Subject: Position servo for our blow-off valve

We make turbocharger blow-off valves. One of them needs a standard-size hobby servo to turn the element that divides the released air between intake and atmosphere. We will fit it new and sell it as a spare, about 1,500 a year. It is a mid-priced product: cost matters, but not before reliability.

The valve's friction is up to 0.2 N m for long periods, and 0.6 N m to break free when it sticks. It turns through 180 degrees and must never go beyond 120 either side of centre. We want 60 degrees in 0.20 s unloaded, and the position within 3 degrees. If the valve jams, the servo will push with all it has, and nothing may break.

Our controller supplies 4.8 to 6 V, nominally 5 V, and at most 2 A. It sends pulses of 1 to 2 ms every 20 ms, 1.5 ms being centre. The lead needs a three-way servo plug at 2.54 mm pitch and must reach 200 mm.

The valve is finished, so these sizes are fixed. Two M3 socket screws pass across the servo, 33 mm apart and 3.3 mm from its output end face, heads sunk. The spindle lies between them, 7.1 mm from one screw and 10 mm from the mounting face. Its collar, 11 mm outside and 9 mm inside, enters the end face by 1.3 mm. Its tang, 2 mm thick (d9) and 8.5 mm wide, reaches 2.3 mm past that face and at mid-travel points from one screw to the other. Other valves will follow, so put the end fitting on the usual 25-tooth servo spline with an M3 screw.

There is room for 45 x 23 mm, and 48 mm along the spindle, plus 10 mm at one end for the lead. Keep it under 80 g, as it hangs on two screws. It lives in an engine bay: splashes, oil mist and air up to 80 °C.

The designer's answer:

**What the valve asks of motor and gears**

A move of 60 degrees in 0.20 s is 50 rpm at the output. The room suits a brushed motor 16 mm across: 14,000 rpm on 5 V, and 6.6 mN m at stall, where it would draw 2.2 A. On a 4.8 V supply about 4.6 V reaches it, which gives 6.1 mN m cool. In an 80 °C bay I reckon with a winding at 120 °C. Its copper then resists 39% more and the neodymium magnets lose about a tenth, so 6.1 x 0.9 / 1.39 = 3.9 mN m is left.

Speed then allows a ratio of at most 12,900 / 50 = 258. With a gear efficiency of about 0.7 and a hot motor, breaking the valve free needs at least 0.6 / (0.0039 x 0.7) = 220. I choose 233. A motor of 4.8 mN m would give 0.72 N m when cool, but only 0.72 / 1.24 = 0.58 N m with its copper at 80 °C.

With 6 V on it, the stronger motor would draw 2.6 A and give 1.3 N m at the output. So the board caps its current at 1.9 A in hardware, and hung firmware can't overload the teeth. At 3 mN m per ampere that leaves 0.0057 x 233 x 0.7 = 0.93 N m, the load case for every tooth, pin and bearing when the valve jams.

**A block that bolts sideways**

The mounting screws cross the servo right beside the output, so one piece must take screws, collar, output bearing and gear pins. It could be moulded like the rest of the case. But an M3 head bears on only 14.7 mm² round a 3.4 mm hole, so a clamp load of 1 kN presses with 68 MPa. Hot plastic would creep under that.

The block is therefore aluminium 6061-T6, milled. At 1,500 a year a casting die would save little, since the seats need cutting anyway. The 3.4 mm holes leave the screws enough play for the collar, in its 11 H8 bore, to centre the servo. Two wells beside the pins take out 2.8 g.

**Four meshes in a 20 mm case**

Three stages would need 6.15:1 each. With a 10-tooth pinion of module 0.4 the last wheel would have 62 teeth and be 25 mm across, wider than the room. Four stages fit: 9:47 and 11:49 at module 0.3, then 10:35 and 14:40 at module 0.4.

Gears 1 and 3 turn separately on one centre pin. Gear 2's axis falls 0.6 mm from the motor's, so its pin would run into the motor pinion. Moving it sideways fails: its wheel is 15 mm across in a 17 mm room. Its wheel is therefore shaped like a hat, and a hood of the case reaches into the hat to hold the pin's upper end below the motor pinion.

**Teeth that survive a jam**

At 0.93 N m the last mesh carries 0.93 / 0.008 = 116 N. Contact stress there is about 1,400 MPa. Brass against steel would still see some 1,100 MPa, several times its yield. The roots bend at about 116 / (3.1 x 0.4 x 0.3) = 310 MPa; even doubled by the notch, that is under hardened steel's 1,000. So the last two meshes are hardened steel on both sides: 42CrMo4, and stainless 420 for the output gear, whose shaft end is outside the seal. The first two wheels and the motor pinion are brass. In a jam the second wheel still sees some 800 MPa, over twice its yield, so it must become hardened steel too.

Gear 3 pushes its 2 mm pin with about 167 N. Even with all of it amid the pin's free span of 11 mm, that is 167 x 11 / 4 / 0.785 = 585 MPa, which suits a hardened dowel. All gears are turned and hobbed. The three steel pinions have part of their teeth turned down to a serrated seat, on which the wheel is pressed.

**An output hollow enough for feedback**

The output turns in two 6 x 10 x 2.5 mm ball bearings. The outer one sits in the block. The inner one sits inside the gear's hub, on a hollow boss of the case, and the potentiometer's shaft passes through that boss. A journal in the bearing's bore instead would leave less than 6 mm for the drive to the potentiometer.

As built, there is room for a 7 mm acetal key. It slides one way in the gear and the other way on the potentiometer's blade, so only rotation passes. Its play is 0.025 / 2.25 rad, or 0.64 degrees each way.

A brass coupling on the spline takes the tang. At 0.93 N m its slot flanks bear about 50 MPa.

**Stops and holding**

A spring pin in the output gear meets two lugs in the block at 105 degrees each way. That leaves 15 degrees beyond the working travel, of which braking should use about 6. There is no mechanical brake: the motor holds while it is powered, and the bridge can short it. Without power only friction holds the valve.

**Keeping the axes true in a moulded case**

Middle case and cap are injection moulded in PBT-GF30. Nylon would swell with damp and shift the gear centres. Moulding alone does not place the pin seats closely enough, so dowel pegs, bearing boss and pin seats are milled afterwards in one setting. Their mates in the block are cut in one setting too. Moulded parts need draft, half a degree on the long walls here, and the four screw channels narrow from both ends to a waist midway.

**Water, wires and board**

A silicone ring lies in each seam, inboard of the four M2 case screws, so the screws need no seals. Plastic pads seat hard and limit the squeeze to a quarter: 0.8 mm of ring in a 0.6 mm groove. An O-ring seals the shaft and a rubber grommet the lead.

The board lies under the cap, soldered to the motor's terminals and held at its free end between ribs. Three looped wires join it to the potentiometer, so it can be lifted for soldering. It measures current and motor temperature, and a comparator on it holds the motor to 1.9 A without the firmware.

Motor, potentiometer, bearings, pins, screws, O-ring and plug parts are bought.

**Building it up from the block**

O-ring, outer bearing and pins go into the block, then gear 3, the output, gear 2 and gear 1. The case comes down with its motor, led by its pegs. The potentiometer is turned until its blade finds the key, then pushed home. Board, grommet, cap and four screws follow, then the coupling, with the servo driven to centre. For service, the four screws release cap and block together, and the coupling comes off from outside.

**Check against the brief**

The model that follows still lacks the hardened steel second wheel and the thermal cut-off called for below; it can't be released without them.

- Room: met. 40.5 x 20 x 43.6 mm in 45 x 23 x 48; the grommet projects 6 mm of 10 and all screw heads are sunk.
- Mass under 80 g: to be weighed. The budget is 65 g, and adding up the pieces gives about 71 g.
- Valve interface, spline and plug: met but for the tang's slot. Screws 33 mm apart, 7.1 mm from spindle to screw, collar bore 11 H8 and 1.5 mm deep, 25 teeth with M3, three ways at 2.54 mm. The 2 mm slot has no tolerance yet and needs H9.
- Breaking free, 0.6 N m: 0.0039 x 233 x 0.7 = 0.64 N m calculated at 4.8 V with the winding at 120 °C. To be tested hot, since gear efficiency and winding temperature are estimates.
- Lasting 0.2 N m: about 0.24 N m expected, from the 0.5 A that the firmware allows for long, or 0.22 N m with hot magnets a tenth weaker. To be tested.
- 60 degrees in 0.20 s: 0.18 s at running speed on 4.8 V. To be tested with the start included.
- Travel: met. 180 degrees working, stops at 105 each way, under the 120 allowed.
- Position within 3 degrees: to be tested. Key play is 0.64 degrees each way and gear backlash about 0.8 in all. The potentiometer's linearity must still be specified: 1% is 2.2 degrees.
- Jam at 6 V: missed. The steel teeth are sized for it, but the second wheel is still brass and must become hardened steel, and the motor survives only if the controller's firmware limits current. If that hangs, 6 x 1.9 = 11 W keeps heating a closed plastic case, which can end in fire. A thermal cut-off on the motor must break its current without the firmware. Its trip temperature has to be worked out: above what long work in an 80 °C bay brings, yet low enough to save the winding, which heats faster than the can.
- Supply: to be tested. With 6 V on the motor, stall would take 2.2 x 6/5 = 2.6 A, but the cap holds it to 1.9 A, and the logic adds 0.01 A. A reversal at speed would ask for more still, so the controller brakes first, with the cap behind it.
- Pulses of 1 to 2 ms, centre at 1.5: to be tested with the firmware.
- Lead: met, about 240 mm for 200.
- Splashes and oil: to be tested.
- 80 °C: to be tested. The motor loses heat only through the plastic case, so lasting torque must fall in a hot bay. Yet 0.2 N m takes 0.45 A there; the winding's heat must be worked out, and its path improved if it passes 120 °C. Its magnets must be of a grade for 120 °C, since plain neodymium weakens for good above about 80 °C.
- Cost: not costed.

Some weak spots stay open. Only 0.4 mm of metal lies between the counterbores and the end face. A full-speed run into a stop, estimated at 3 N m, may mark the lugs. It also bends the centre pin at up to 585 x 3 / 0.93 = 1,890 MPa; pin and teeth must be worked out for it, or the stop softened. The first mesh depends on the motor's moulded seat lying within 0.1 mm. The pinions' small bores are not ground after hardening, so each must be gauged.

design.py (build123d, millimetres) builds the pieces and their assembly, and ends with product, the parts list, where each made piece names the folder of its shop programs. Its other words: bodies: what moves as one, the first standing still; joins: how the copies of a body hold; joints: a tree, each at 0 in the pose drawn; stops: copies that meet at the end of a range; couples: gears, screws, belts and cables; cables: drawn only; order: each copy with the way it comes from, and how far; show: about six seconds of the product at work; part_of: the larger machine; yearly: how many are made in a year; spec: the ratings, loads, sizes and flows of such a product; drives: what moves each axis; tolerances: datums, sizes and fits that matter, by piece. Part 1 of 2:

FILE: design.py
"""Standard-size position servo for a blow-off valve: cap, middle case and a cross-bolted block round a four-stage spur train."""

import math
from collections import namedtuple

from build123d import *


# ---- The stack, from the block's end face up
CASE_L, CASE_W, CASE_R = 40.5, 20, 0.8
BLOCK_L, BLOCK_H, BLOCK_R, BLOCK_EDGE = 40, 13, 0.4, 0.25
SHOULDER_Z = 14.3  # where the case's spigot begins
SEAM_Z, SEAM_GAP, SEAM_EDGE = 36, 0.1, 0.15
TOP_Z = 43.6
DRAFT = 0.5
LEAD_IN = 0.3
ROOM_L, ROOM_W, ROOM_R, FLOOR_R = 37.3, 17, 0.5, 0.4  # inside of cap and case
SPIGOT_L, SPIGOT_W, SPIGOT_R = 39.1, 18.7, 1.7  # the case's spigot
PAD_PLAY, SEAT_PLAY = 0.15, 0.05  # of the cap's screw pads in the case's rim, and of motor and potentiometer
GASKET_W, GASKET_H, GASKET_HUG = 0.5, 0.8, 0.03  # an oval ring in each seam, inboard of the screws and tight on its tongue
TONGUE_W, GROOVE_W, GROOVE_DEPTH = 0.4, 0.6, 0.6  # tongue and screw pads seat hard and squeeze the ring by a quarter
PEG_X, PEG_Y, PEG_D, PEG_L, PEG_BOSS_D = 3.5, 7.6, 1.97, 2.8, 2.2  # two dowel pegs beside the output set the case on the block
PEG_HOLE_DEPTH, SMALL_LEAD_IN = 3.8, 0.2
PEGS = [(PEG_X, -PEG_Y), (PEG_X, PEG_Y)]

# ---- Case screws: M2 with JIS B 1111 pan heads
SCREW_X, SCREW_Y = 17.6, 7.4
SCREW_D, SCREW_PITCH, SCREW_HEAD_D, SCREW_HEAD_H, SCREW_SEAT_Z = 2, 0.4, 3.5, 1.3, 42
SCREW_L, SCREW_CLEAR, CORNER_R = 32, 2.2, 2.5
SCREW_TAP_DRILL, SCREW_THREAD_DEPTH, SCREW_HOLE_DEPTH = 1.6, 3.7, 4.4
WAIST_Z = (BLOCK_H + SEAM_Z) / 2  # where the screw channels are narrowest
CORNERS = [(sx * SCREW_X, sy * SCREW_Y) for sx, sy in ((-1, -1), (1, -1), (1, 1), (-1, 1))]

# ---- Cap
BEVEL_W, BEVEL_H = 1.2, 1
RECESS_R, RECESS_DEPTH, HEAD_SEAT_D = 2, 1.3, 3.8
GATE_MARK_D, GATE_MARK_DEPTH, GATE_D = 2.4, 0.25, 1.2
CAP_ROOF = 1.4

# ---- Mounting face: two ISO 4762 M3 screws across the block
MOUNT_X, MOUNT_Z, MOUNT_BORE_D = 16.5, 3.3, 5.8
MOUNT_D, MOUNT_BORE_DEPTH = 3.4, 6

# ---- Gear train, 233:1
Gear = namedtuple("Gear", "module teeth shift backlash")
PRESSURE_ANGLE = 20
MOTOR_PINION, WHEEL_1 = Gear(0.3, 9, 0.4, 0), Gear(0.3, 47, -0.5, 0.05)
PINION_1, WHEEL_2 = Gear(0.3, 11, 0.5, 0), Gear(0.3, 49, -0.5, 0.04)
PINION_2, WHEEL_3 = Gear(0.4, 10, 0.4, 0), Gear(0.4, 35, -0.4, 0.03)
PINION_3, OUTPUT_WHEEL = Gear(0.4, 14, 0.3, 0), Gear(0.4, 40, -0.3, 0.03)


def centres(pinion, wheel):
    return pinion.module * (pinion.teeth + wheel.teeth) / 2


def tip_d(gear):
    return gear.module * (gear.teeth + 2 + 2 * gear.shift)


def root_d(gear):
    return tip_d(gear) - 4.5 * gear.module


OUTPUT_X = 9.4
CENTRE_X = OUTPUT_X - centres(PINION_3, OUTPUT_WHEEL)  # pin of gears 1 and 3
HAT_X = CENTRE_X - centres(PINION_2, WHEEL_3)  # pin of gear 2
MOTOR_X = CENTRE_X - centres(MOTOR_PINION, WHEEL_1)
DECK_Z, DECK_T, FLOOR_Z = 20.9, 2, 10.3  # the gears lie between the case's deck and the block's floor
END_PLAY, GEAR_GAP = 0.1, 0.6  # wheels that overlap stay apart at the end of their play
PIN_D, PIN_BORE, CENTRE_PIN_L, HAT_PIN_L = 2, 2.02, 16, 12  # ISO 8734 m6 pins, pressed into H7 holes of the block and shut in by the case
PIN_LEAD, PIN_LEAD_ANGLE, PIN_END_R = 0.35, 15, 0.16  # their two ends as sold
CENTRE_PIN_DEPTH, HAT_PIN_DEPTH = 4.5, 4.7  # each seat leaves room under the case for the standard's longest pin
PIN_PILOT_D, PIN_HOLE_DEPTH = 1.7, 5.7  # each pin stops with its end on the step from the reamed seat to the pilot hole
PIN_SEATS = [(HAT_X, HAT_PIN_DEPTH), (CENTRE_X, CENTRE_PIN_DEPTH)]
BUSH_D, BUSH_L, BUSH_FLANGE_D, BUSH_FLANGE_T, BUSH_PRESS = 3.5, 1.5, 4.6, 0.3, 0.03
SEAT_PRESS = 0.03  # each wheel is pressed on its pinion's turned-down teeth
NOSE, BORE_EDGE = 0.3, 0.1  # a pinion's ends are coned down to the root: they lead into mesh and run on a plain ring
MOTOR_PINION_L, MOTOR_PINION_BORE = 2.4, 1.45  # pressed on the shaft's knurl
WHEEL_1_T, WHEEL_1_BORE, PINION_1_FACE, PINION_1_SEAT = 1, 3.5, 2.5, 1.2
WHEEL_2_T, WHEEL_2_BORE, PINION_2_FACE = 1.4, 4, 3.6
HAT_D, HAT_H, HAT_CROWN, HAT_HOLLOW_D, HAT_PLAY = 9.2, 4.6, 2, 7.2, 0.15
WHEEL_3_T, WHEEL_3_BORE, PINION_3_FACE = 2, 5.5, 4
PINION_3_SEAT = WHEEL_3_T + NOSE  # its nose keeps the wheel off the floor
GEAR_2_Z, WHEEL_3_Z = FLOOR_Z + HAT_PLAY, FLOOR_Z + END_PLAY + NOSE
GEAR_1_Z = WHEEL_3_Z + WHEEL_3_T + PINION_3_FACE + END_PLAY
HAT_Z = GEAR_2_Z + PINION_2_FACE

# ---- Output shaft
BEARING_BORE, BEARING_D, BEARING_T, BEARING_SPLIT_D = 6, 10, 2.5, 7  # MR106
JOURNAL_D, BOSS_D, SHOULDER_D, BEARING_SEAT_D = 5.99, 5.98, 6.7, 9.99  # the outer rings are pressed in lightly and shut in by the shoulders, the inner ones slide on
OUTPUT_FACE, OUTPUT_HUB_D, OUTPUT_HUB_H, RELIEF_D, RELIEF_DEPTH = 3.4, 12, 2, 8.6, 0.2
OUTPUT_GEAR_Z = WHEEL_3_Z + WHEEL_3_T + GEAR_GAP
INNER_BEARING_Z = OUTPUT_GEAR_Z + OUTPUT_FACE + OUTPUT_HUB_H - BEARING_T
OUTER_BEARING_Z = FLOOR_Z - BEARING_T
BOSS_TIP_Z, BOSS_SHOULDER_Z = INNER_BEARING_Z + END_PLAY, INNER_BEARING_Z + BEARING_T + 2 * END_PLAY
SHAFT_END_Z, SPLINE_L, SPLINE_D, SPLINE_TEETH = 3.8, 2.3, 5.9, 25  # 25T servo spline
FLUTE_D, FLUTE_DEPTH = 0.8, 0.2  # round-bottomed spline gaps
HORN_SCREW_D, HORN_SCREW_PITCH, HORN_SCREW_L, HORN_HEAD_D, HORN_HEAD_RIM = 3, 0.5, 6, 5.5, 0.4  # ISO 7046 M3
SHAFT_TAP_DRILL, SHAFT_THREAD_DEPTH, SHAFT_HOLE_DEPTH, SHAFT_MOUTH_D = 2.5, 5.8, 6.8, 4.2
SHAFT_RING_CORD, GLAND_D, GLAND_L = 0.8, 7.3, 1
GLAND_LIP_D, GLAND_LIP_T = 6.3, 0.4  # it keeps the O-ring in as the shaft goes through
OUTPUT_RECESS_D, RECESS_Z = 9, OUTER_BEARING_Z - GLAND_L - GLAND_LIP_T
PILOT_D, PILOT_DEPTH = 11, 1.5  # H8: it centres the output on the collar round the valve's spindle
COUPLING_D, COUPLING_L, COUPLING_Z, COUPLING_PLAY = 8.6, 5.8, 0.2, 0.02
DOG_SLOT_W, DOG_SLOT_DEPTH = 2, 2.3  # for the valve's tang, 2 d9 thick
HEAD_BORE_D, HEAD_SINK = 5.6, DOG_SLOT_DEPTH + END_PLAY  # the screw's head lies under the slot's floor
HEAD_CONE_Z = HEAD_SINK + HORN_HEAD_RIM - (HEAD_BORE_D - HORN_HEAD_D) / 2
COUPLING_WEB, COUPLING_HOLE = SHAFT_END_Z - COUPLING_Z, 4.3  # the screw clamps this web on the shaft's end
CHIP_GROOVE_D, CHIP_GROOVE_W = 6.2, 0.5  # run-out for the broach
KEY_L, KEY_T, KEY_SLOT_L, KEY_SLOT_W, KEY_PLAY = 7, 1.8, 7.6, 5.2, 0.05
BLADE_SLOT_L, BLADE_SLOT_R, BLADE_PRESS, BLADE_END_GAP = 3.7, 0.4, 0.02, 0.3  # the key is a push fit on the potentiometer's blade
KEY_W, KEY_Z = KEY_SLOT_W - KEY_PLAY, INNER_BEARING_Z - RELIEF_DEPTH - KEY_T
TRAVEL, STOP_ANGLE = 90, 105  # each way from the centre
STOP_PIN_D, STOP_PIN_L, STOP_PIN_WALL, STOP_PIN_DEPTH, STOP_PIN_R = 2, 5, 0.4, 2.5, 5.8  # ISO 8752
STOP_X = OUTPUT_X + STOP_PIN_R * math.cos(math.radians(STOP_ANGLE)) - STOP_PIN_D / 2
POCKET_W, POCKET_R, LUG_Y = 14.9, 1.25, 4.8  # the block's gear pocket and its two stops
WELL_X, WELL_Y, WELL_L, WELL_W, WELL_Z = -5.8, 4.7, 13.4, 5, 2  # two wells lighten the block beside the pins' rib

# ---- Motor and potentiometer
MOTOR_D, MOTOR_L, MOTOR_END_CAP, MOTOR_BOSS_D, MOTOR_BOSS_H, MOTOR_TAIL_H = 16, 16.5, 2.5, 5, 1, 1.5
MOTOR_SHAFT_D, MOTOR_SHAFT_L = 1.5, 3.9
MOTOR_SCREW_D, MOTOR_SCREW_PITCH, MOTOR_SCREW_L, MOTOR_SCREW_CLEAR, MOTOR_SCREW_Y = 1.6, 0.35, 4, 1.8, 5.5
TERMINAL_Y, TERMINAL_W, TERMINAL_T, TERMINAL_H = 5.5, 1.2, 0.3, 2.2
MOTOR_Z = DECK_Z + DECK_T
CRADLE_D, CRADLE_T, CRADLE_H, CRADLE_FROM = 16.2, 1.15, 4.5, 4.5
HOOD_D, HOOD_GAP, CHAMBER_D, CHAMBER_H, SHUT_OFF = 6.4, 0.22, 4.5, 2.2, 3  # the hood over the motor's pinion
HOOD_SEAT_DEPTH, HOOD_VENT_D = 2, 1.8  # the step between them keeps the pin off the motor's shaft
HOOD_H = DECK_Z - (HAT_Z + HAT_CROWN + HAT_PLAY)
POT_D, POT_H, POT_SHAFT_D, POT_BLADE_T, POT_BLADE_L, POT_CLEAR = 12, 5.5, 3, 1.2, 2, 3.5
POT_EAR_X, POT_EAR_W, POT_EAR_T, POT_BOSS_W = -8.5, 4.2, 0.8, 4.8
POT_LUG_X, POT_LUG_PITCH, POT_LUG_H = 3.6, 2.2, 2
POT_SEAT_T, POT_SEAT_H = 1, 1.5
POT_SCREW_D, POT_SCREW_L, POT_SCREW_PILOT, POT_PILOT_DEPTH = 2, 5, 1.6, 4.7  # thread-forming, for plastics

# ---- Control board
BOARD_L, BOARD_W, BOARD_T, BOARD_R, BOARD_Z = 29.6, 16.2, 1, 1, MOTOR_Z + MOTOR_L
BOARD_BOSS_HOLE, TERMINAL_HOLE, WIRE_HOLE = 5.4, 1.5, 0.8
POST_X, POST_Y, POST_T, POST_PLAY = 13.4, 6.8, 1.2, 0.2  # ribs of case and cap that hold the board's free end
LEAD_PAD_X, LEAD_PAD_PITCH = 12.9, 2.2
POT_PAD_X, POT_PAD_Y, POT_PAD_PITCH, POT_WIRE_D = 8.2, -6.6, 2, 0.8
LEAD_PADS = [(LEAD_PAD_X, k * LEAD_PAD_PITCH) for k in (1, 0, -1)]  # ground, supply, signal
POT_PADS = [(POT_PAD_X + k * POT_PAD_PITCH, POT_PAD_Y) for k in (-1, 0, 1)]

# ---- Grommet, lead and JR plug
GROMMET_Z, FLANGE_W, FLANGE_H, FLANGE_T = 37.7, 5.8, 3.7, 1
TAIL_L, TAIL_ROOT, TAIL_TIP, TAIL_R = 5, (5.1, 3.1), (4.6, 2.1), 0.9
LEAD_BORE, LEAD_WEB = 1, 0.4  # the bore follows the ribbon and grips it
NOTCH_W, NOTCH_TOP, GROMMET_SQUEEZE = 4.8, 1.3, 0.1
WIRE_D = 1.2
PLUG_L, PLUG_REAR_L, PLUG_REAR, PLUG_FRONT, PLUG_KEY, PLUG_PITCH = 14.5, 5, (2.8, 7.9), (2.5, 7.6), 0.5, 2.54
PLUG_MOUTH, PLUG_PIN_HOLE, PLUG_MARK_D, PLUG_MARK_DEPTH = 1.7, 1, 1.6, 0.05
PLUG_CAVITY, PLUG_NOSE, CONTACT_W, CONTACT_L, CONTACT_BOX_L, CONTACT_T = 1.7, 1, 1.6, 12, 6, 0.2
PLUG_AT, PLUG_YAW, PLUG_DIP, PLUG_LEAN = (-58.6, -33.4, 1), -11, 5, 10

ABOVE = (Align.CENTER, Align.CENTER, Align.MIN)
BELOW = (Align.CENTER, Align.CENTER, Align.MAX)


# ---------------------------------------------------------------- outlines that several pieces share
def gear_outline(gear):
    """Involute teeth, the first one centred on +x."""
    alpha, pitch_r = math.radians(PRESSURE_ANGLE), gear.module * gear.teeth / 2
    base_r, tip_r = pitch_r * math.cos(alpha), tip_d(gear) / 2
    root_r = root_d(gear) / 2
    thickness = gear.module * (math.pi / 2 + 2 * gear.shift * math.tan(alpha)) - gear.backlash

    def half_angle(r):
        roll = math.acos(min(base_r / r, 1))
        return thickness / (2 * pitch_r) + math.tan(alpha) - alpha - math.tan(roll) + roll

    def polar(r, angle):
        return r * math.cos(angle), r * math.sin(angle)

    fillet_r, step = root_r + 0.35 * gear.module, 2 * math.pi / gear.teeth
    foot_r = max(base_r, fillet_r)
    radii = [foot_r + (tip_r - foot_r) * (k / 4) ** 1.5 for k in range(5)]
    foot, tip = half_angle(foot_r), half_angle(tip_r)
    with BuildSketch(mode=Mode.PRIVATE) as outline:
        with BuildLine() as tooth:
            for side in (-1, 1):
                Spline([polar(r, side * half_angle(r)) for r in radii])
                if fillet_r < base_r:
                    Line(polar(fillet_r, side * foot), polar(base_r, side * foot))
            RadiusArc(polar(tip_r, -tip), polar(tip_r, tip), -tip_r)
            ThreePointArc(polar(fillet_r, foot), polar(root_r, step / 2), polar(fillet_r, step - foot))
        make_face([e.rotate(Axis.Z, math.degrees(k * step)) for k in range(gear.teeth) for e in tooth.edges()])
    return outline.sketch


def spline_outline(play=0):
    """The 25-tooth servo spline; with play, the socket that takes it."""
    with BuildSketch(mode=Mode.PRIVATE) as outline:
        Circle(SPLINE_D / 2 + play)
        with PolarLocations(SPLINE_D / 2 - FLUTE_DEPTH + FLUTE_D / 2, SPLINE_TEETH):
            Circle(FLUTE_D / 2 - play, mode=Mode.SUBTRACT)
    return outline.sketch


def corner_outline(radius, reach=4):
    """The four corners, each rounded about its case screw and open outward."""
    with BuildSketch(mode=Mode.PRIVATE) as outline:
        with GridLocations(2 * SCREW_X + reach, 2 * SCREW_Y + reach, 2, 2):
            RectangleRounded(reach + 2 * radius, reach + 2 * radius, radius)
    return outline.sketch


def room_outline(grow=0):
    """The inside of cap and case, between the four screw bosses; grown, the lines of the seal round it."""
    length, width = ROOM_L + 2 * grow, ROOM_W + 2 * grow
    with BuildSketch(mode=Mode.PRIVATE) as outline:
        Rectangle(length, width)
        add(corner_outline(CORNER_R - grow), mode=Mode.SUBTRACT)
        fillet([v for v in outline.vertices() if abs(v.X) > length / 2 - 0.01 or abs(v.Y) > width / 2 - 0.01], ROOM_R + grow)
    return outline.sketch


def case_outline():
    with BuildSketch(mode=Mode.PRIVATE) as outline:
        RectangleRounded(CASE_L, CASE_W, CASE_R)
    return outline.sketch


def rib_outline(side, outer=(ROOM_W + TONGUE_W) / 2):
    """A rib on one side wall, under or over the board's edge."""
    with BuildSketch(mode=Mode.PRIVATE) as outline:
        with Locations((POST_X, side * (POST_Y + outer) / 2)):
            Rectangle(POST_T, outer - POST_Y)
    return outline.sketch


def spigot_outline(play=0):
    with BuildSketch(mode=Mode.PRIVATE) as outline:
        RectangleRounded(SPIGOT_L + 2 * play, SPIGOT_W + 2 * play, SPIGOT_R + play)
    return outline.sketch


def pad_outline():
    """A pad round each screw, outside the gasket."""
    with BuildSketch(mode=Mode.PRIVATE) as outline:
        add(spigot_outline())
        add(corner_outline(CORNER_R - TONGUE_W - GROOVE_W), mode=Mode.INTERSECT)
    return outline.sketch


def pocket_outline():
    """The block's pocket for gears 2 and 3 and for the stop pin's sweep, which ends at two lugs."""
    with BuildSketch(mode=Mode.PRIVATE) as outline:
        with Locations((OUTPUT_X, 0)):
            Circle(POCKET_W / 2)
        with Locations((STOP_X, 0)):
            Rectangle(POCKET_W, POCKET_W, align=(Align.MAX, Align.CENTER), mode=Mode.SUBTRACT)
            Rectangle(STOP_X - CENTRE_X, 2 * LUG_Y, align=(Align.MAX, Align.CENTER))
        with Locations(((CENTRE_X + MOTOR_X) / 2, 0)):
            SlotCenterToCenter(CENTRE_X - MOTOR_X, POCKET_W)
        fillet([v for v in outline.vertices() if abs(v.Y) > LUG_Y + 1 and abs(v.X - STOP_X) < 0.01], POCKET_R)
    return outline.sketch


def lead_outline():
    """The grommet's bore: one round for each wire, joined by the ribbon's webs."""
    with BuildSketch(mode=Mode.PRIVATE) as outline:
        with GridLocations(WIRE_D, 0, 3, 1):
            Circle(LEAD_BORE / 2)
        Rectangle(2 * WIRE_D, LEAD_WEB)
    return outline.sketch


def tapered(outline, start, end, angle=DRAFT):
    """An outline drawn from one height to another, narrowing on the way by the mould's draft."""
    with BuildPart(mode=Mode.PRIVATE) as prism:
        with BuildSketch(Plane.XY.offset(start)):
            add(outline)
        extrude(amount=end - start)
        sides = prism.faces().filter_by(lambda f: f.bounding_box().size.Z > 0.01)
        draft(sides, Plane(origin=(0, 0, start), z_dir=(0, 0, end - start)), angle)
    return prism.part


def room(mouth, floor):
    """A moulded hollow, drafted from its mouth and rounded at its floor."""
    with BuildPart(mode=Mode.PRIVATE) as hollow:
        add(tapered(room_outline(), mouth, floor))
        fillet(hollow.edges().group_by(Axis.Z)[0 if floor < mouth else -1], FLOOR_R)
    return hollow.part


def rim(part, z, radius=None):
    """The round edges of a part that lie at one height, all or those of one radius."""
    edges = part.edges().filter_by(GeomType.CIRCLE).filter_by_position(Axis.Z, z - 0.001, z + 0.001)
    return edges if radius is None else edges.filter_by(lambda e: abs(e.radius - radius) < 0.001)


# ---------------------------------------------------------------- housing
def make_block():
    """Milled gear cover and mounting block; z = 0 is its end face."""
    with BuildPart() as block:
        with BuildSketch():
            RectangleRounded(BLOCK_L, CASE_W, BLOCK_R)
        extrude(amount=BLOCK_H)
        chamfer(block.edges().group_by(Axis.Z)[-1], BLOCK_EDGE)
        with BuildSketch(Plane.XY.offset(FLOOR_Z)):  # gear pocket
            add(pocket_outline())
        extrude(amount=BLOCK_H - FLOOR_Z, mode=Mode.SUBTRACT)
        with BuildSketch(Plane.XY.offset(FLOOR_Z)):  # wells
            with Locations((WELL_X, -WELL_Y), (WELL_X, WELL_Y)):
                SlotOverall(WELL_L, WELL_W)
        extrude(amount=WELL_Z - FLOOR_Z, mode=Mode.SUBTRACT)
        with Locations((OUTPUT_X, 0, FLOOR_Z)):  # bearing seat and O-ring gland
            CounterBoreHole(GLAND_D / 2, BEARING_SEAT_D / 2, BEARING_T, BEARING_T + GLAND_L)
            Hole(GLAND_LIP_D / 2, FLOOR_Z)
        with Locations((OUTPUT_X, 0, 0)):  # recess round the coupling, and the pilot bore
            Cylinder(OUTPUT_RECESS_D / 2, RECESS_Z, align=ABOVE, mode=Mode.SUBTRACT)
            Cylinder(PILOT_D / 2, PILOT_DEPTH, align=ABOVE, mode=Mode.SUBTRACT)
        for x, depth in PIN_SEATS:  # pin seats
            with Locations((x, 0, FLOOR_Z)):
                Cylinder(PIN_D / 2, depth, align=BELOW, mode=Mode.SUBTRACT)
                Cylinder(PIN_PILOT_D / 2, PIN_HOLE_DEPTH, align=BELOW, mode=Mode.SUBTRACT)
        with Locations(*[(x, y, BLOCK_H) for x, y in PEGS]):  # dowel holes
            Cylinder(PIN_D / 2, PEG_HOLE_DEPTH, align=BELOW, mode=Mode.SUBTRACT)
        chamfer(rim(block, FLOOR_Z, BEARING_SEAT_D / 2) + rim(block, 0, PILOT_D / 2), LEAD_IN)
        chamfer(rim(block, FLOOR_Z, PIN_D / 2) + rim(block, BLOCK_H, PIN_D / 2), SMALL_LEAD_IN)
        with Locations(*[(x, y, BLOCK_H) for x, y in CORNERS]):  # tapped M2
            Cylinder(SCREW_D / 2, SCREW_THREAD_DEPTH, align=BELOW, mode=Mode.SUBTRACT)
            Cylinder(SCREW_TAP_DRILL / 2, SCREW_HOLE_DEPTH, align=BELOW, mode=Mode.SUBTRACT)
        with Locations(Plane.XZ.offset(CASE_W / 2)):
            with Locations((-MOUNT_X, MOUNT_Z), (MOUNT_X, MOUNT_Z)):
                CounterBoreHole(MOUNT_D / 2, MOUNT_BORE_D / 2, MOUNT_BORE_DEPTH, CASE_W)
    return block.part


def make_middle_case():
    """Moulded tube with the gear deck across it; z = 0 is the deck's gear side."""
    seam, shoulder, waist = SEAM_Z - DECK_Z, SHOULDER_Z - DECK_Z, WAIST_Z - DECK_Z
    tongue, foot = seam + SEAM_GAP, BLOCK_H - DECK_Z
    post_top, ear_z = BOARD_Z - DECK_Z, DECK_T + POT_H - POT_EAR_T
    with BuildPart() as case:
        add(tapered(case_outline(), seam, shoulder))
        chamfer(case.edges().group_by(Axis.Z)[-1], SEAM_EDGE)
        with BuildSketch(Plane.XY.offset(shoulder)):
            add(spigot_outline())
        extrude(amount=foot + GROOVE_DEPTH - shoulder)
        with BuildSketch(Plane.XY.offset(foot)):  # tongue and pads on the block
            add(room_outline(TONGUE_W))
            add(pad_outline())
        extrude(amount=GROOVE_DEPTH)
        with BuildSketch(Plane.XY.offset(tongue)):  # register for the gasket and the cap's pads
            add(spigot_outline(PAD_PLAY))
        extrude(amount=-GROOVE_DEPTH, mode=Mode.SUBTRACT)
        with BuildSketch(Plane.XY.offset(tongue)):  # tongue under the cap
            add(room_outline(TONGUE_W))
        extrude(amount=-GROOVE_DEPTH)
        add(room(tongue, DECK_T), mode=Mode.SUBTRACT)  # motor room
        add(room(foot, 0), mode=Mode.SUBTRACT)  # gear well
        with Locations(*[(x, y, foot) for x, y in PEGS]):  # dowel pegs on their bosses
            Cone(PEG_BOSS_D / 2, PEG_BOSS_D / 2 - foot * math.tan(math.radians(DRAFT)), -foot, align=ABOVE)
            Cylinder(PEG_D / 2, PEG_L, align=BELOW)
        chamfer(rim(case, foot - PEG_L), LEAD_IN)

        with BuildSketch(mode=Mode.PRIVATE) as cradle:  # motor cradle, tied to both walls
            with Locations((MOTOR_X, 0)):
                Circle(CRADLE_D / 2 + CRADLE_T)
            with Locations((MOTOR_X + CRADLE_FROM, 0)):
                Rectangle(MOTOR_D, CASE_W, align=(Align.MAX, Align.CENTER), mode=Mode.SUBTRACT)
                Rectangle(CRADLE_T, SPIGOT_W, align=(Align.MIN, Align.CENTER))
            with Locations((MOTOR_X, 0)):
                Circle(CRADLE_D / 2, mode=Mode.SUBTRACT)
        add(tapered(cradle.sketch, DECK_T, DECK_T + CRADLE_H))
        with BuildSketch(mode=Mode.PRIVATE) as boss:  # boss under the potentiometer's ear
            with Locations((OUTPUT_X + POT_EAR_X, 0)):
                Rectangle(2 * (-POT_EAR_X - POT_D / 2 + POT_SEAT_T / 2), POT_BOSS_W)
            with Locations((OUTPUT_X, 0)):
                Circle(POT_D / 2 + SEAT_PLAY, mode=Mode.SUBTRACT)
            with Locations((MOTOR_X, 0)):
                Circle(CRADLE_D / 2 + CRADLE_T / 2, mode=Mode.SUBTRACT)
        add(tapered(boss.sketch, DECK_T, ear_z))
        with BuildSketch(Plane.XY.offset(DECK_T)):  # potentiometer's seat
            with Locations((OUTPUT_X, 0)):
                Circle(POT_D / 2 + POT_SEAT_T)
                Circle(POT_D / 2 + SEAT_PLAY, mode=Mode.SUBTRACT)
        extrude(amount=POT_SEAT_H)
        for side in (-1, 1):  # ribs under the board
            add(tapered(rib_outline(side), tongue, DECK_T, -DRAFT))
            add(tapered(rib_outline(side, BOARD_W / 2), tongue, post_top))

        with BuildSketch(mode=Mode.PRIVATE) as hood:  # hood that carries the pin of gear 2, cut back for wheel 1
            with Locations((HAT_X, 0)):
                Circle(HOOD_D / 2)
            with Locations((CENTRE_X, 0)):
                Circle(tip_d(WHEEL_1) / 2 + HOOD_GAP, mode=Mode.SUBTRACT)
        add(tapered(hood.sketch, 0, -HOOD_H))
        add(pinion_chamber(), mode=Mode.SUBTRACT)
        with Locations((HAT_X, 0, -HOOD_H)):
            Cylinder(PIN_BORE / 2, HOOD_SEAT_DEPTH, align=ABOVE, mode=Mode.SUBTRACT)
            Cylinder(HOOD_VENT_D / 2, HOOD_H - CHAMBER_H, align=ABOVE, mode=Mode.SUBTRACT)
        chamfer(rim(case, -HOOD_H, PIN_BORE / 2), SMALL_LEAD_IN)
        with Locations((OUTPUT_X, 0, 0)):  # boss for the inner MR106 bearing
            Cylinder(SHOULDER_D / 2, DECK_Z - BOSS_SHOULDER_Z, align=BELOW)
            Cylinder(BOSS_D / 2, DECK_Z - BOSS_TIP_Z, align=BELOW)
        chamfer(rim(case, BOSS_TIP_Z - DECK_Z, BOSS_D / 2), LEAD_IN)
        with Locations((OUTPUT_X, 0, DECK_T)):
            Hole(POT_CLEAR / 2, MOTOR_Z - INNER_BEARING_Z)
        with Locations((CENTRE_X, 0, 0)):  # bush seat
            Cylinder(BUSH_D / 2, BUSH_L, align=ABOVE, mode=Mode.SUBTRACT)
        with Locations((MOTOR_X, 0, DECK_T)):  # centres the motor's boss
            Cylinder(MOTOR_BOSS_D / 2 + SEAT_PLAY / 2, MOTOR_BOSS_H + END_PLAY, align=BELOW, mode=Mode.SUBTRACT)
        with Locations((MOTOR_X, -MOTOR_SCREW_Y, 0), (MOTOR_X, MOTOR_SCREW_Y, 0)):
            Cylinder(MOTOR_SCREW_CLEAR / 2, DECK_T, align=ABOVE, mode=Mode.SUBTRACT)
        with Locations((OUTPUT_X + POT_EAR_X, 0, ear_z)):
            Cylinder(POT_SCREW_PILOT / 2, POT_PILOT_DEPTH, align=BELOW, mode=Mode.SUBTRACT)
        mouth_r = SCREW_CLEAR / 2 + (waist - foot) * math.tan(math.radians(DRAFT))
        with Locations(*[(x, y, waist) for x, y in CORNERS]):  # screw channels
            Cone(mouth_r, SCREW_CLEAR / 2, waist - foot, align=BELOW, mode=Mode.SUBTRACT)
            Cone(SCREW_CLEAR / 2, mouth_r, seam - waist, align=ABOVE, mode=Mode.SUBTRACT)
    return case.part


def pinion_chamber():
    """Room for the motor's pinion in the deck and under the hood, drafted so that core and cavity shut in its window."""
    slope = math.tan(math.radians(SHUT_OFF))
    with BuildPart(mode=Mode.PRIVATE) as chamber:
        with Locations((MOTOR_X, 0, -CHAMBER_H)):
            Cone(CHAMBER_D / 2 - CHAMBER_H * slope, CHAMBER_D / 2 + DECK_T * slope, CHAMBER_H + DECK_T, align=ABOVE)
    return chamber.part


def make_cap():
    """Moulded lid; z = 0 is the case's rim."""
    top, seat = TOP_Z - SEAM_Z, SCREW_SEAT_Z - SEAM_Z
    with BuildPart() as cap:
        add(tapered(case_outline(), SEAM_GAP, top))
        chamfer(cap.edges().group_by(Axis.Z)[0], SEAM_EDGE)
        for plane, length in ((Plane.XZ, CASE_L), (Plane.YZ, CASE_W)):  # bevel all round
            with BuildSketch(plane):
                Polygon((length / 2 - BEVEL_W, top), (length / 2, top - BEVEL_H), (length / 2, top), align=None)
                mirror(about=Plane.YZ)
            extrude(amount=CASE_L, both=True, mode=Mode.SUBTRACT)
        with BuildSketch(Plane.XY.offset(top - RECESS_DEPTH)):
            add(corner_outline(RECESS_R))
        extrude(amount=RECESS_DEPTH, mode=Mode.SUBTRACT)
        with BuildSketch(Plane.XY.offset(top)):  # gate mark
            Circle(GATE_MARK_D / 2)
            Circle(GATE_D / 2, mode=Mode.SUBTRACT)
        extrude(amount=-GATE_MARK_DEPTH, mode=Mode.SUBTRACT)
        with BuildSketch(Plane.XY.offset(SEAM_GAP)):  # pads that seat and locate in the case's rim
            add(pad_outline())
        extrude(amount=-GROOVE_DEPTH)
        add(room(SEAM_GAP, top - CAP_ROOF), mode=Mode.SUBTRACT)
        for side in (-1, 1):  # ribs over the board
            add(tapered(rib_outline(side), BOARD_Z + BOARD_T + POST_PLAY - SEAM_Z, top - CAP_ROOF, -DRAFT))
        add(grommet_notch(), mode=Mode.SUBTRACT)
        with Locations(*[(x, y, seat) for x, y in CORNERS]):
            Cylinder(HEAD_SEAT_D / 2, top - seat, align=ABOVE, mode=Mode.SUBTRACT)
            Hole(SCREW_CLEAR / 2, top)
    return cap.part


def grommet_notch():
    """The opening in the cap's end wall, widening toward the rim."""
    top = GROMMET_Z + NOTCH_TOP - SEAM_Z
    flare = top * math.tan(math.radians(DRAFT))
    with BuildPart(mode=Mode.PRIVATE) as notch:
        with BuildSketch(Plane.YZ.offset(ROOM_L / 2 - ROOM_R)):
            Polygon((-NOTCH_W / 2, top), (-NOTCH_W / 2 - flare, 0), (NOTCH_W / 2 + flare, 0), (NOTCH_W / 2, top), align=None)
        extrude(amount=(CASE_L - ROOM_L) / 2 + ROOM_R)
    return notch.part


def make_gasket():
    """Moulded to the line of the tongue; z = 0 is its middle plane."""
    line = room_outline(TONGUE_W + GASKET_W / 2 - GASKET_HUG).wire()
    start = line.edges().sort_by(Axis.Y)[0] @ 0.5
    with BuildPart() as gasket:
        with BuildSketch(Plane(origin=start, x_dir=(0, 1, 0), z_dir=(1, 0, 0))):
            Ellipse(GASKET_W / 2, GASKET_H / 2)
        sweep(path=line)
    return gasket.part


def make_grommet():
    """Origin on the lead's axis, in the cap's end face."""
    wall, rim_z = (CASE_L - ROOM_L) / 2, SEAM_Z - GROMMET_Z
    neck_top, neck_w = NOTCH_TOP + GROMMET_SQUEEZE, NOTCH_W + 2 * GROMMET_SQUEEZE
    with BuildPart() as grommet:
        with BuildSketch(Plane.YZ.offset(FLANGE_T)):
            RectangleRounded(*TAIL_ROOT, TAIL_R)
        with BuildSketch(Plane.YZ.offset(FLANGE_T + TAIL_L)):
            RectangleRounded(*TAIL_TIP, TAIL_R)
        loft()
        with BuildSketch(Plane.YZ, Plane.YZ.offset(-wall - FLANGE_T)):  # outer flange, and an inner one
            RectangleRounded(FLANGE_W, FLANGE_H, 0.3)
        extrude(amount=FLANGE_T)
        with BuildSketch(Plane.YZ):  # neck: it sits on the case's rim, gasket and tongue
            with Locations((0, (neck_top + rim_z) / 2)):
                Rectangle(neck_w, neck_top - rim_z)
        extrude(amount=-wall)
        with BuildSketch(Plane.YZ):
            add(lead_outline())
        extrude(amount=FLANGE_T + TAIL_L, both=True, mode=Mode.SUBTRACT)
    return grommet.part


# ---------------------------------------------------------------- gear train
def plain_gear(gear, face, bore):
    with BuildPart() as wheel:
        extrude(gear_outline(gear), amount=face)
        Hole(bore / 2)
    return wheel.part


def pinion_blank(gear, face):
    """The turned blank, with its nose at z = 0."""
    with BuildPart(mode=Mode.PRIVATE) as blank:
        with BuildSketch(Plane.XZ):
            Polygon((0, 0), (root_d(gear) / 2 - BORE_EDGE / 2, 0), (tip_d(gear) / 2, NOSE), (tip_d(gear) / 2 + GEAR_GAP, NOSE), (tip_d(gear) / 2 + GEAR_GAP, face), (0, face), align=None)
        revolve(axis=Axis.Z)
    return blank.part


def stepped_pinion(gear, face, seat, wheel_bore):
    """Full teeth from z = 0; above them the teeth are turned down to a serrated seat for the wheel."""
    seat_r, length = (wheel_bore + SEAT_PRESS) / 2, face + seat
    with BuildPart() as pinion:
        add(pinion_blank(gear, face))
        Cylinder(seat_r, length - NOSE, align=ABOVE)
        with Locations((0, 0, length)):
            Cone(seat_r, root_d(gear) / 2 - BORE_EDGE / 2, NOSE, align=BELOW)
        extrude(gear_outline(gear), amount=length, mode=Mode.INTERSECT)
        Hole(PIN_BORE / 2)
        chamfer(rim(pinion, 0, PIN_BORE / 2) + rim(pinion, length, PIN_BORE / 2), BORE_EDGE)
    return pinion.part


def make_motor_pinion():
    with BuildPart() as pinion:
        add(pinion_blank(MOTOR_PINION, MOTOR_PINION_L))
        extrude(gear_outline(MOTOR_PINION), amount=MOTOR_PINION_L, mode=Mode.INTERSECT)
        Hole(MOTOR_PINION_BORE / 2)
    return pinion.part


def make_wheel_1():
    return plain_gear(WHEEL_1, WHEEL_1_T, WHEEL_1_BORE)


def make_pinion_1():
    return stepped_pinion(PINION_1, PINION_1_FACE, PINION_1_SEAT, WHEEL_1_BORE)


def make_wheel_2():
    """The hat gear: its crown takes the pinion, its hollow the hood."""
    with BuildPart() as hat:
        Cylinder(HAT_D / 2, HAT_H, align=ABOVE)
        with BuildSketch(Plane.XY.offset(HAT_H)):
            add(gear_outline(WHEEL_2))
        extrude(amount=-WHEEL_2_T)
        with Locations((0, 0, HAT_H)):
            CounterBoreHole(WHEEL_2_BORE / 2, HAT_HOLLOW_D / 2, HAT_H - HAT_CROWN)
    return hat.part


def make_pinion_2():
    return stepped_pinion(PINION_2, PINION_2_FACE, HAT_CROWN, WHEEL_2_BORE)


def make_wheel_3():
    return plain_gear(WHEEL_3, WHEEL_3_T, WHEEL_3_BORE)


def make_pinion_3():
    return stepped_pinion(PINION_3, PINION_3_FACE, PINION_3_SEAT, WHEEL_3_BORE)


def make_output_gear():
    """Gear, shaft and spline in one; z = 0 is the gear's outer face."""
    shoulder, end = FLOOR_Z - OUTPUT_GEAR_Z, SHAFT_END_Z - OUTPUT_GEAR_Z
    top = OUTPUT_FACE + OUTPUT_HUB_H
    with BuildPart() as output:
        Cylinder(OUTPUT_HUB_D / 2, top, align=ABOVE)
        Cylinder(SHOULDER_D / 2, -shoulder, align=BELOW)
        Cylinder(JOURNAL_D / 2, -end - SPLINE_L, align=BELOW)
        with Locations((0, 0, top)):  # seat of the inner MR106 bearing, relieved for its inner ring
            CounterBoreHole(RELIEF_D / 2, BEARING_SEAT_D / 2, BEARING_T, BEARING_T + RELIEF_DEPTH)
        chamfer(rim(output, top, BEARING_SEAT_D / 2), LEAD_IN)
        with BuildSketch():
            add(gear_outline(OUTPUT_WHEEL))
            Circle(OUTPUT_HUB_D / 2, mode=Mode.SUBTRACT)
        extrude(amount=OUTPUT_FACE)
        with Locations((0, 0, end)):
            Cylinder(SPLINE_D / 2, SPLINE_L, align=ABOVE)
        chamfer(rim(output, end), FLUTE_DEPTH)
        with BuildSketch(Plane.XY.offset(end)):
            Circle(SHOULDER_D / 2)
            add(spline_outline(), mode=Mode.SUBTRACT)
        extrude(amount=SPLINE_L, mode=Mode.SUBTRACT)
        with BuildSketch(Plane.XY.offset(top - BEARING_T - RELIEF_DEPTH)):
            RectangleRounded(KEY_SLOT_L, KEY_SLOT_W, POCKET_R)
        extrude(amount=-KEY_T, mode=Mode.SUBTRACT)
        with Locations((STOP_PIN_R, 0, 0)):
            Cylinder(STOP_PIN_D / 2, STOP_PIN_DEPTH, align=ABOVE, mode=Mode.SUBTRACT)
        with Locations(Plane(origin=(0, 0, end), z_dir=(0, 0, -1))):  # tapped M3
            CounterSinkHole(HORN_SCREW_D / 2, SHAFT_MOUTH_D / 2, SHAFT_THREAD_DEPTH, 90)
            Hole(SHAFT_TAP_DRILL / 2, SHAFT_HOLE_DEPTH)
    return output.part


def make_drive_key():
    """It slides along x in the gear, and the potentiometer's blade along y in it, so that only the turn passes. Either way up will do."""
    with BuildPart() as key:
        with BuildSketch():
            RectangleRounded(KEY_L, KEY_W, POCKET_R)
            RectangleRounded(POT_BLADE_T - BLADE_PRESS, BLADE_SLOT_L, BLADE_SLOT_R, mode=Mode.SUBTRACT)
        extrude(amount=KEY_T)
        chamfer([e for f in key.faces().filter_by(Plane.XY) for e in f.outer_wire().edges()], SMALL_LEAD_IN)
        chamfer([e for f in key.faces().filter_by(Plane.XY) for e in f.inner_wires()[0].edges()], LEAD_IN)
    return key.part


def make_valve_coupling():
    """Splined hub with a cross slot for the valve's tang; z = 0 is its outer face."""
    with BuildPart() as coupling:
        Cylinder(COUPLING_D / 2, COUPLING_L, align=ABOVE)
        chamfer(coupling.edges().filter_by(GeomType.CIRCLE), LEAD_IN / 2)
        with Locations(Plane(origin=(0, 0, HEAD_CONE_Z), z_dir=(0, 0, -1))):
            CounterSinkHole(COUPLING_HOLE / 2, HEAD_BORE_D / 2, COUPLING_L, 90)
        with Locations((0, 0, COUPLING_WEB)):
            Cylinder(CHIP_GROOVE_D / 2, CHIP_GROOVE_W, align=ABOVE, mode=Mode.SUBTRACT)
        with BuildSketch(Plane.XY.offset(COUPLING_WEB)):
            add(spline_outline(COUPLING_PLAY))
        extrude(amount=COUPLING_L, mode=Mode.SUBTRACT)
        with BuildSketch(Plane.YZ):
            Polygon((0, 0), (DOG_SLOT_W / 2 + LEAD_IN, 0), (DOG_SLOT_W / 2, LEAD_IN), (DOG_SLOT_W / 2, DOG_SLOT_DEPTH), (0, DOG_SLOT_DEPTH), align=None)
            mirror(about=Plane.YZ)
        extrude(amount=COUPLING_D, both=True, mode=Mode.SUBTRACT)
    return coupling.part


def make_deck_bush():
    """z = 0 is the flange's seat. The shank's knurl is drawn plain"""
    with BuildPart() as bush:
        Cylinder(BUSH_FLANGE_D / 2, BUSH_FLANGE_T, align=ABOVE)
        Cylinder((BUSH_D + BUSH_PRESS) / 2, BUSH_L, align=BELOW)
        chamfer(rim(bush, -BUSH_L), LEAD_IN / 2)
        Hole(PIN_BORE / 2)
        chamfer(rim(bush, BUSH_FLANGE_T, PIN_BORE / 2), SMALL_LEAD_IN)
    return bush.part


def make_control_board():
    with BuildPart() as board:
        with BuildSketch():
            RectangleRounded(BOARD_L, BOARD_W, BOARD_R)
            with Locations((MOTOR_X, 0)):
                Circle(BOARD_BOSS_HOLE / 2, mode=Mode.SUBTRACT)
            with Locations((MOTOR_X, -TERMINAL_Y), (MOTOR_X, TERMINAL_Y)):
                Circle(TERMINAL_HOLE / 2, mode=Mode.SUBTRACT)
            with Locations(*LEAD_PADS, *POT_PADS):
                Circle(WIRE_HOLE / 2, mode=Mode.SUBTRACT)
        extrude(amount=BOARD_T)
    return board.part


# ---------------------------------------------------------------- bought parts
def make_motor():
    """z = 0 is the can's front; the shaft points to -z."""
    with BuildPart() as motor:
        Cylinder(MOTOR_D / 2, MOTOR_L - MOTOR_END_CAP, align=ABOVE)
        fillet(rim(motor, 0), 0.6)
        Cylinder(MOTOR_D / 2 - 0.4, MOTOR_L, align=ABOVE)
        Cylinder(MOTOR_BOSS_D / 2, MOTOR_L + MOTOR_TAIL_H, align=ABOVE)
        Cylinder(MOTOR_BOSS_D / 2, MOTOR_BOSS_H, align=BELOW)
        with Locations((0, -TERMINAL_Y, MOTOR_L), (0, TERMINAL_Y, MOTOR_L)):
            Box(TERMINAL_W, TERMINAL_T, TERMINAL_H, align=ABOVE)
        with Locations((0, -MOTOR_SCREW_Y, 0), (0, MOTOR_SCREW_Y, 0)):
            Cylinder(MOTOR_SCREW_D / 2, 3, align=ABOVE, mode=Mode.SUBTRACT)
        Hole(MOTOR_SHAFT_D / 2 + 0.02, MOTOR_L)
    return motor.part


def make_motor_shaft():
    with BuildPart() as shaft:
        with Locations((0, 0, -MOTOR_SHAFT_L)):
            Cylinder(MOTOR_SHAFT_D / 2, MOTOR_SHAFT_L + MOTOR_L - END_PLAY, align=ABOVE)
        chamfer(rim(shaft, -MOTOR_SHAFT_L), 0.15)
    return shaft.part


def make_potentiometer():
    """z = 0 is the face that seats on the deck."""
    with BuildPart() as pot:
        Cylinder(POT_D / 2, POT_H, align=ABOVE)
        chamfer(rim(pot, 0), LEAD_IN)
        with BuildSketch(Plane.XY.offset(POT_H)):
            with Locations((POT_EAR_X / 2, 0)):
                SlotCenterToCenter(-POT_EAR_X, POT_EAR_W)
            with Locations((POT_EAR_X, 0)):
                Circle(POT_SCREW_D / 2 + 0.1, mode=Mode.SUBTRACT)
        extrude(amount=-POT_EAR_T)
        with Locations(*[(POT_LUG_X, k * POT_LUG_PITCH, POT_H) for k in (-1, 0, 1)]):
            Box(0.3, 1.2, POT_LUG_H, align=ABOVE)
        Hole(POT_SHAFT_D / 2 + 0.03, POT_H - 1)
    return pot.part


def make_potentiometer_shaft():
    end = KEY_Z + BLADE_END_GAP - MOTOR_Z
    with BuildPart() as shaft:
        with Locations((0, 0, end)):
            Cylinder(POT_SHAFT_D / 2, POT_H - 1 - END_PLAY - end, align=ABOVE)
            with GridLocations(POT_BLADE_T + POT_SHAFT_D, 0, 2, 1):
                Box(POT_SHAFT_D, POT_SHAFT_D, POT_BLADE_L, align=ABOVE, mode=Mode.SUBTRACT)
        chamfer(shaft.edges().group_by(Axis.Z)[0], SMALL_LEAD_IN)
    return shaft.part


def ring(bore, outside):
    with BuildPart() as race:
        Cylinder(outside / 2, BEARING_T, align=ABOVE)
        Hole(bore / 2)
        chamfer(race.edges().filter_by(GeomType.CIRCLE), 0.1)
    return race.part


def make_bearing_inner_ring():
    return ring(BEARING_BORE, BEARING_SPLIT_D)


def make_bearing_outer_ring():
    return ring(BEARING_SPLIT_D + 0.1, BEARING_D)


def make_gear_pin(length):
    """z = 0 is the end with the lead, which goes into the block."""
    with BuildPart() as pin:
        Cone(PIN_D / 2 - PIN_LEAD * math.tan(math.radians(PIN_LEAD_ANGLE)), PIN_D / 2, PIN_LEAD, align=ABOVE)
        with Locations((0, 0, PIN_LEAD)):
            Cylinder(PIN_D / 2, length - PIN_LEAD, align=ABOVE)
        fillet(rim(pin, length), PIN_END_R)
    return pin.part


def make_stop_pin():
    with BuildPart() as pin:
        Cylinder(STOP_PIN_D / 2, STOP_PIN_L)
        chamfer(pin.edges().filter_by(GeomType.CIRCLE), STOP_PIN_WALL / 2)
        Hole(STOP_PIN_D / 2 - STOP_PIN_WALL)
        Box(STOP_PIN_D, 0.18, STOP_PIN_L, align=(Align.MIN, Align.CENTER, Align.CENTER), mode=Mode.SUBTRACT)
    return pin.part


def make_o_ring(bore, cord):
    with BuildPart() as o_ring:
        Torus((bore + cord) / 2, cord / 2)
    return o_ring.part


def cross_recess(head_d, top, bottom):
    with BuildPart(mode=Mode.PRIVATE) as recess:
        for plane in (Plane.XZ, Plane.YZ):
            with BuildSketch(plane):
                Polygon((-0.32 * head_d, top), (-0.1 * head_d, bottom), (0.1 * head_d, bottom), (0.32 * head_d, top), align=None)
            extrude(amount=0.07 * head_d, both=True)
    return recess.part


def make_pan_screw(d, length, head_d, head_h):
    """Cross-recessed; z = 0 is the head's underside."""
    with BuildPart() as screw:
        Cylinder(head_d / 2, head_h, align=ABOVE)
        fillet(rim(screw, head_h), head_h / 2)
        Cylinder(d / 2, length, align=BELOW)
        chamfer(rim(screw, -length), d / 8)
        add(cross_recess(head_d, head_h, 0.1), mode=Mode.SUBTRACT)
    return screw.part


def make_coupling_screw():
    """ISO 7046 M3; z = 0 is the head's top."""
    with BuildPart() as screw:
        Cylinder(HORN_HEAD_D / 2, HORN_HEAD_RIM, align=BELOW)
        with Locations((0, 0, -HORN_HEAD_RIM)):
            Cone(HORN_SCREW_D / 2, HORN_HEAD_D / 2, (HORN_HEAD_D - HORN_SCREW_D) / 2, align=BELOW)
        Cylinder(HORN_SCREW_D / 2, HORN_SCREW_L, align=BELOW)
        chamfer(rim(screw, -HORN_SCREW_L), LEAD_IN)
        add(cross_recess(HORN_HEAD_D, 0, -1.8), mode=Mode.SUBTRACT)
    return screw.part


def make_plug_housing():
    """JR servo plug, three ways at 2.54; origin amid the face where the wires enter."""
    ways = [(0, k * PLUG_PITCH) for k in (-1, 0, 1)]
    with BuildPart() as plug:
        with BuildSketch(Plane.YZ) as nose:
            Rectangle(*PLUG_FRONT)
            chamfer(nose.vertices().group_by(Axis.X)[0], PLUG_KEY)
        extrude(amount=PLUG_L)
        chamfer(plug.edges().group_by(Axis.X)[-1], 0.2)
        with BuildSketch(Plane.YZ):
            Rectangle(*PLUG_REAR)
        extrude(amount=PLUG_REAR_L)
        with BuildSketch(Plane.XZ.offset(PLUG_REAR[0] / 2)):  # ejector mark
            with Locations((PLUG_REAR_L / 2, 0)):
                Circle(PLUG_MARK_D / 2)
        extrude(amount=-PLUG_MARK_DEPTH, mode=Mode.SUBTRACT)
        for side, depth in ((PLUG_CAVITY, PLUG_L - PLUG_NOSE), (PLUG_PIN_HOLE, PLUG_L)):
            with BuildSketch(Plane.YZ):
                with Locations(*ways):
                    Rectangle(side, side)
            extrude(amount=depth, mode=Mode.SUBTRACT)
        with BuildSketch(Plane.YZ.offset(PLUG_L)):
            with Locations(*ways):
                Rectangle(PLUG_MOUTH, PLUG_MOUTH)
        extrude(amount=-PLUG_NOSE / 2, taper=40, mode=Mode.SUBTRACT)
        with Locations(*[(PLUG_L - PLUG_NOSE - CONTACT_BOX_L / 2, PLUG_FRONT[0] / 2, z) for _, z in ways]):  # latch windows
            Box(CONTACT_BOX_L / 2, PLUG_FRONT[0], PLUG_CAVITY, mode=Mode.SUBTRACT)
    return plug.part


def make_plug_contact():
    """Crimp socket for a 0.64 square pin, with the lance that latches in the housing's window; x = 0 is its mouth."""
    with BuildPart() as contact:
        with BuildSketch(Plane.YZ):
            Rectangle(CONTACT_W, CONTACT_W)
            Rectangle(CONTACT_W - 2 * CONTACT_T, CONTACT_W - 2 * CONTACT_T, mode=Mode.SUBTRACT)
        extrude(amount=-CONTACT_BOX_L)
        with BuildSketch(Plane.YZ.offset(-CONTACT_BOX_L)):
            Circle(CONTACT_W / 2 - 0.02)
            Circle(WIRE_D / 2 + 0.02, mode=Mode.SUBTRACT)
        extrude(amount=CONTACT_BOX_L - CONTACT_L)
        with BuildSketch():
            Polygon((-CONTACT_BOX_L / 2, CONTACT_W / 2), (-0.74 * CONTACT_BOX_L, CONTACT_W / 2 + 0.35), (-0.74 * CONTACT_BOX_L, CONTACT_W / 2), align=None)
        extrude(amount=0.4, both=True)
    return contact.part

# ---------------------------------------------------------------- wiring
PLUG_PLACE = Pos(PLUG_AT) * Rot(0, 0, PLUG_YAW) * Rot(0, PLUG_DIP, 0) * Rot(PLUG_LEAN, 0, 0) * Pos(0, PLUG_REAR[0] / 2, PLUG_REAR[1] / 2)
UP = (0, 0, 1)
LEAD_WAY = [  # the ribbon's middle wire as it lies, and the side on which the brown wire runs
    ((27.5, 4.5, 39), (-0.4, 0, 0.9)), ((26, 10, 42), (-0.2, -0.6, 0.8)), ((22, 14, 44), (0, -0.6, 0.8)),
    ((11.5, 15, 45.5), (0, -0.3, 1)), ((-2, 15, 46.5), UP), ((-15, 14, 48), UP), ((-24.5, 11, 46), UP), ((-33.5, 8, 44), (-0.2, -0.3, 1)),
    ((-38, 5, 39), (-0.2, -0.8, 0.5)), ((-42.5, -1, 29), (0, -0.9, 0.4)), ((-45.5, -6, 19), (0.4, -0.8, 0.4)),
    ((-43, -8, 12), (0.7, -0.4, 0.6)), ((-37, -10, 6), (0.6, 0, 0.8)), ((-30, -12, 2), UP), ((-24.5, -8.5, 2), UP),
    ((-21.5, 0, 2), UP), ((-22.5, 8, 2), UP), ((-30, 12.5, 3), UP), ((-38.5, 16, 4), UP), ((-50.5, 10.5, 5), UP),
    ((-61.5, 3, 5.5), UP), ((-69, -4.5, 5.5), UP), ((-70, -18, 5), UP), ((-66, -28, 5), UP)]
POT_WAY = [  # the middle wire's slack under the board, and the step to its neighbours
    ((15.5, 2.5, 33.2), (0, 1.2, 0.6)), ((12, 5.5, 34), UP), ((8.5, 1.5, 34.2), (0.9, 0, 0.6)), ((POT_PAD_X, -4, 35.2), (POT_PAD_PITCH, 0, 0))]


def stations(points, first, last):
    """Cable stations through points, each heading between its neighbours."""
    ways = [Vector(first), *((b - a).normalized() + (c - b).normalized() for a, b, c in zip(points, points[1:], points[2:])), Vector(last)]
    return [["frame", tuple(p), tuple(w.normalized())] for p, w in zip(points, ways)]


def lead_wire(k):
    """From the board's pad through the grommet to the plug's contact; k is 1 for brown, 0 for red, -1 for orange."""
    along = PLUG_PLACE.x_axis.direction
    inner, outer = (Vector(x, k * WIRE_D, GROMMET_Z) for x in (ROOM_L / 2 - FLANGE_T, CASE_L / 2 + FLANGE_T + TAIL_L - WIRE_D))
    entry, crimp = ((PLUG_PLACE * Pos(x, 0, k * PLUG_PITCH)).position for x in (0, PLUG_L - PLUG_NOSE - CONTACT_L + 2))
    middle = [outer, *(Vector(p) for p, _ in LEAD_WAY), entry]
    free = []
    for before, here, after, (_, side) in zip(middle, middle[1:], middle[2:], LEAD_WAY):
        way = (after - before).normalized()
        free.append(here + (Vector(side) - way * way.dot(Vector(side))).normalized() * k * WIRE_D)
    pad = Vector(LEAD_PAD_X, k * LEAD_PAD_PITCH, BOARD_Z)
    return stations([pad, inner], (1, 0, -1), (1, 0, 0)) + stations([outer, *free, entry], (1, 0, 0), along) + [["frame", tuple(crimp), tuple(along)]]


def pot_wire(k):
    """From the potentiometer's lug to the board, in a loop that lets the board be lifted for soldering."""
    lug = Vector(OUTPUT_X + POT_LUG_X, k * POT_LUG_PITCH, MOTOR_Z + POT_H + POT_LUG_H)
    loop = [Vector(point) + Vector(spread) * k for point, spread in POT_WAY]
    return stations([lug, *loop, Vector(*POT_PADS[k + 1], BOARD_Z)], (0.6, 0.2, 1), UP)


def meshed(gear):
    """Turns a pinion by half a pitch, so that a gap faces its wheel's tooth."""
    return Rot(0, 0, 180 / gear.teeth)


if __name__ == "__main__":
    over = Rot(180, 0, 0)
    inner_ring, outer_ring = make_bearing_inner_ring(), make_bearing_outer_ring()
    case_screw = make_pan_screw(SCREW_D, SCREW_L, SCREW_HEAD_D, SCREW_HEAD_H)
    motor_screw = make_pan_screw(MOTOR_SCREW_D, MOTOR_SCREW_L, 3.2, 1.3)
    gasket, contact = make_gasket(), make_plug_contact()
    assembly = Compound(children=[
        Location() * make_block(),  # Block-1
        Pos(0, 0, DECK_Z) * make_middle_case(),  # Middle case-1
        Pos(0, 0, SEAM_Z) * make_cap(),  # Cap-1
        *[Pos(0, 0, z) * gasket for z in (BLOCK_H + GROOVE_DEPTH / 2, SEAM_Z + SEAM_GAP - GROOVE_DEPTH / 2)],  # Case gasket
        Pos(CASE_L / 2, 0, GROMMET_Z) * make_grommet(),  # Grommet-1
        *[Pos(x, y, SCREW_SEAT_Z) * Rot(0, 0, 30) * case_screw for x, y in CORNERS],  # Case screw, thread lock
        Pos(MOTOR_X, 0, MOTOR_Z) * make_motor(),  # Motor-1
        Pos(MOTOR_X, 0, MOTOR_Z) * make_motor_shaft(),  # Motor shaft-1
        *[Pos(MOTOR_X, y, DECK_Z) * over * motor_screw for y in (-MOTOR_SCREW_Y, MOTOR_SCREW_Y)],  # Motor screw, thread lock
        Pos(MOTOR_X, 0, MOTOR_Z - MOTOR_SHAFT_L) * make_motor_pinion(),  # Motor pinion-1
        Pos(CENTRE_X, 0, GEAR_1_Z + PINION_1_FACE) * make_wheel_1(),  # First wheel-1
        Pos(CENTRE_X, 0, GEAR_1_Z) * make_pinion_1(),  # First pinion-1
        Pos(HAT_X, 0, HAT_Z) * make_wheel_2(),  # Second wheel-1
        Pos(HAT_X, 0, GEAR_2_Z) * make_pinion_2(),  # Second pinion-1
        Pos(CENTRE_X, 0, WHEEL_3_Z) * make_wheel_3(),  # Third wheel-1
        Pos(CENTRE_X, 0, GEAR_1_Z - END_PLAY) * over * meshed(PINION_3) * make_pinion_3(),  # Third pinion-1
        Pos(CENTRE_X, 0, FLOOR_Z - CENTRE_PIN_DEPTH) * make_gear_pin(CENTRE_PIN_L),  # Centre pin-1
        Pos(HAT_X, 0, FLOOR_Z - HAT_PIN_DEPTH) * make_gear_pin(HAT_PIN_L),  # Second gear pin-1
        Pos(CENTRE_X, 0, DECK_Z) * over * make_deck_bush(),  # Deck bush-1
        Pos(OUTPUT_X, 0, OUTPUT_GEAR_Z) * make_output_gear(),  # Output gear-1
        Pos(OUTPUT_X + STOP_PIN_R, 0, OUTPUT_GEAR_Z + STOP_PIN_DEPTH - STOP_PIN_L / 2) * make_stop_pin(),  # Stop pin-1
        *[Pos(OUTPUT_X, 0, z) * inner_ring for z in (INNER_BEARING_Z, OUTER_BEARING_Z)],  # Bearing inner ring
        *[Pos(OUTPUT_X, 0, z) * outer_ring for z in (INNER_BEARING_Z, OUTER_BEARING_Z)],  # Bearing outer ring
        Pos(OUTPUT_X, 0, OUTER_BEARING_Z - GLAND_L / 2) * make_o_ring(BEARING_BORE, SHAFT_RING_CORD),  # Shaft O-ring-1
        Pos(OUTPUT_X, 0, KEY_Z) * make_drive_key(),  # Drive key-1
        Pos(OUTPUT_X, 0, COUPLING_Z) * make_valve_coupling(),  # Valve coupling-1
        Pos(OUTPUT_X, 0, COUPLING_Z + HEAD_SINK) * over * make_coupling_screw(),  # Coupling screw, thread lock-1
        Pos(OUTPUT_X, 0, MOTOR_Z) * make_potentiometer(),  # Potentiometer-1
        Pos(OUTPUT_X, 0, MOTOR_Z) * make_potentiometer_shaft(),  # Potentiometer shaft-1
        Pos(OUTPUT_X + POT_EAR_X, 0, MOTOR_Z + POT_H) * make_pan_screw(POT_SCREW_D, POT_SCREW_L, 3.8, 1.6),  # Potentiometer screw-1
        Pos(0, 0, BOARD_Z) * make_control_board(),  # Control board-1
        PLUG_PLACE * make_plug_housing(),  # Plug housing-1
        *[PLUG_PLACE * Pos(PLUG_L - PLUG_NOSE, 0, k * PLUG_PITCH) * contact for k in (1, 0, -1)],  # Plug contact
    ])


def copies(name, count):
    return [f"{name}-{k + 1}" for k in range(count)]


def made(folder, material, finish):
    return {"folder": folder, "material": material, "finish": finish}


def hinge(name, x, **more):
    return {"name": name, "type": "hinge", "on": "frame", "moves": name, "at": [x, 0, OUTPUT_GEAR_Z], "axis": [0, 0, 1], **more}


def put(names, way, travel=25):
    return {"put": names, "from": way, "travel": travel}


def pinion_limits(length):
    """The bore as hardened, and the length that sets the end play."""
    end_r = PIN_BORE / 2 + 2 * BORE_EDGE
    return {"datums": [[end_r, 0, 0], [PIN_BORE / 2, 0, length / 2]], "features": [{"at": [0, 0, length / 2], "size": [0, 0.02]}, {"at": [end_r, 0, length], "place": 0.03}]}


DOWN = (0, 0, -1)
MOTOR_NAME = "brushed DC motor 16 x 18, neodymium magnets, 5 V, 14000 rpm, stall 0.0066 N m at 2.2 A, knurled shaft 1.5"
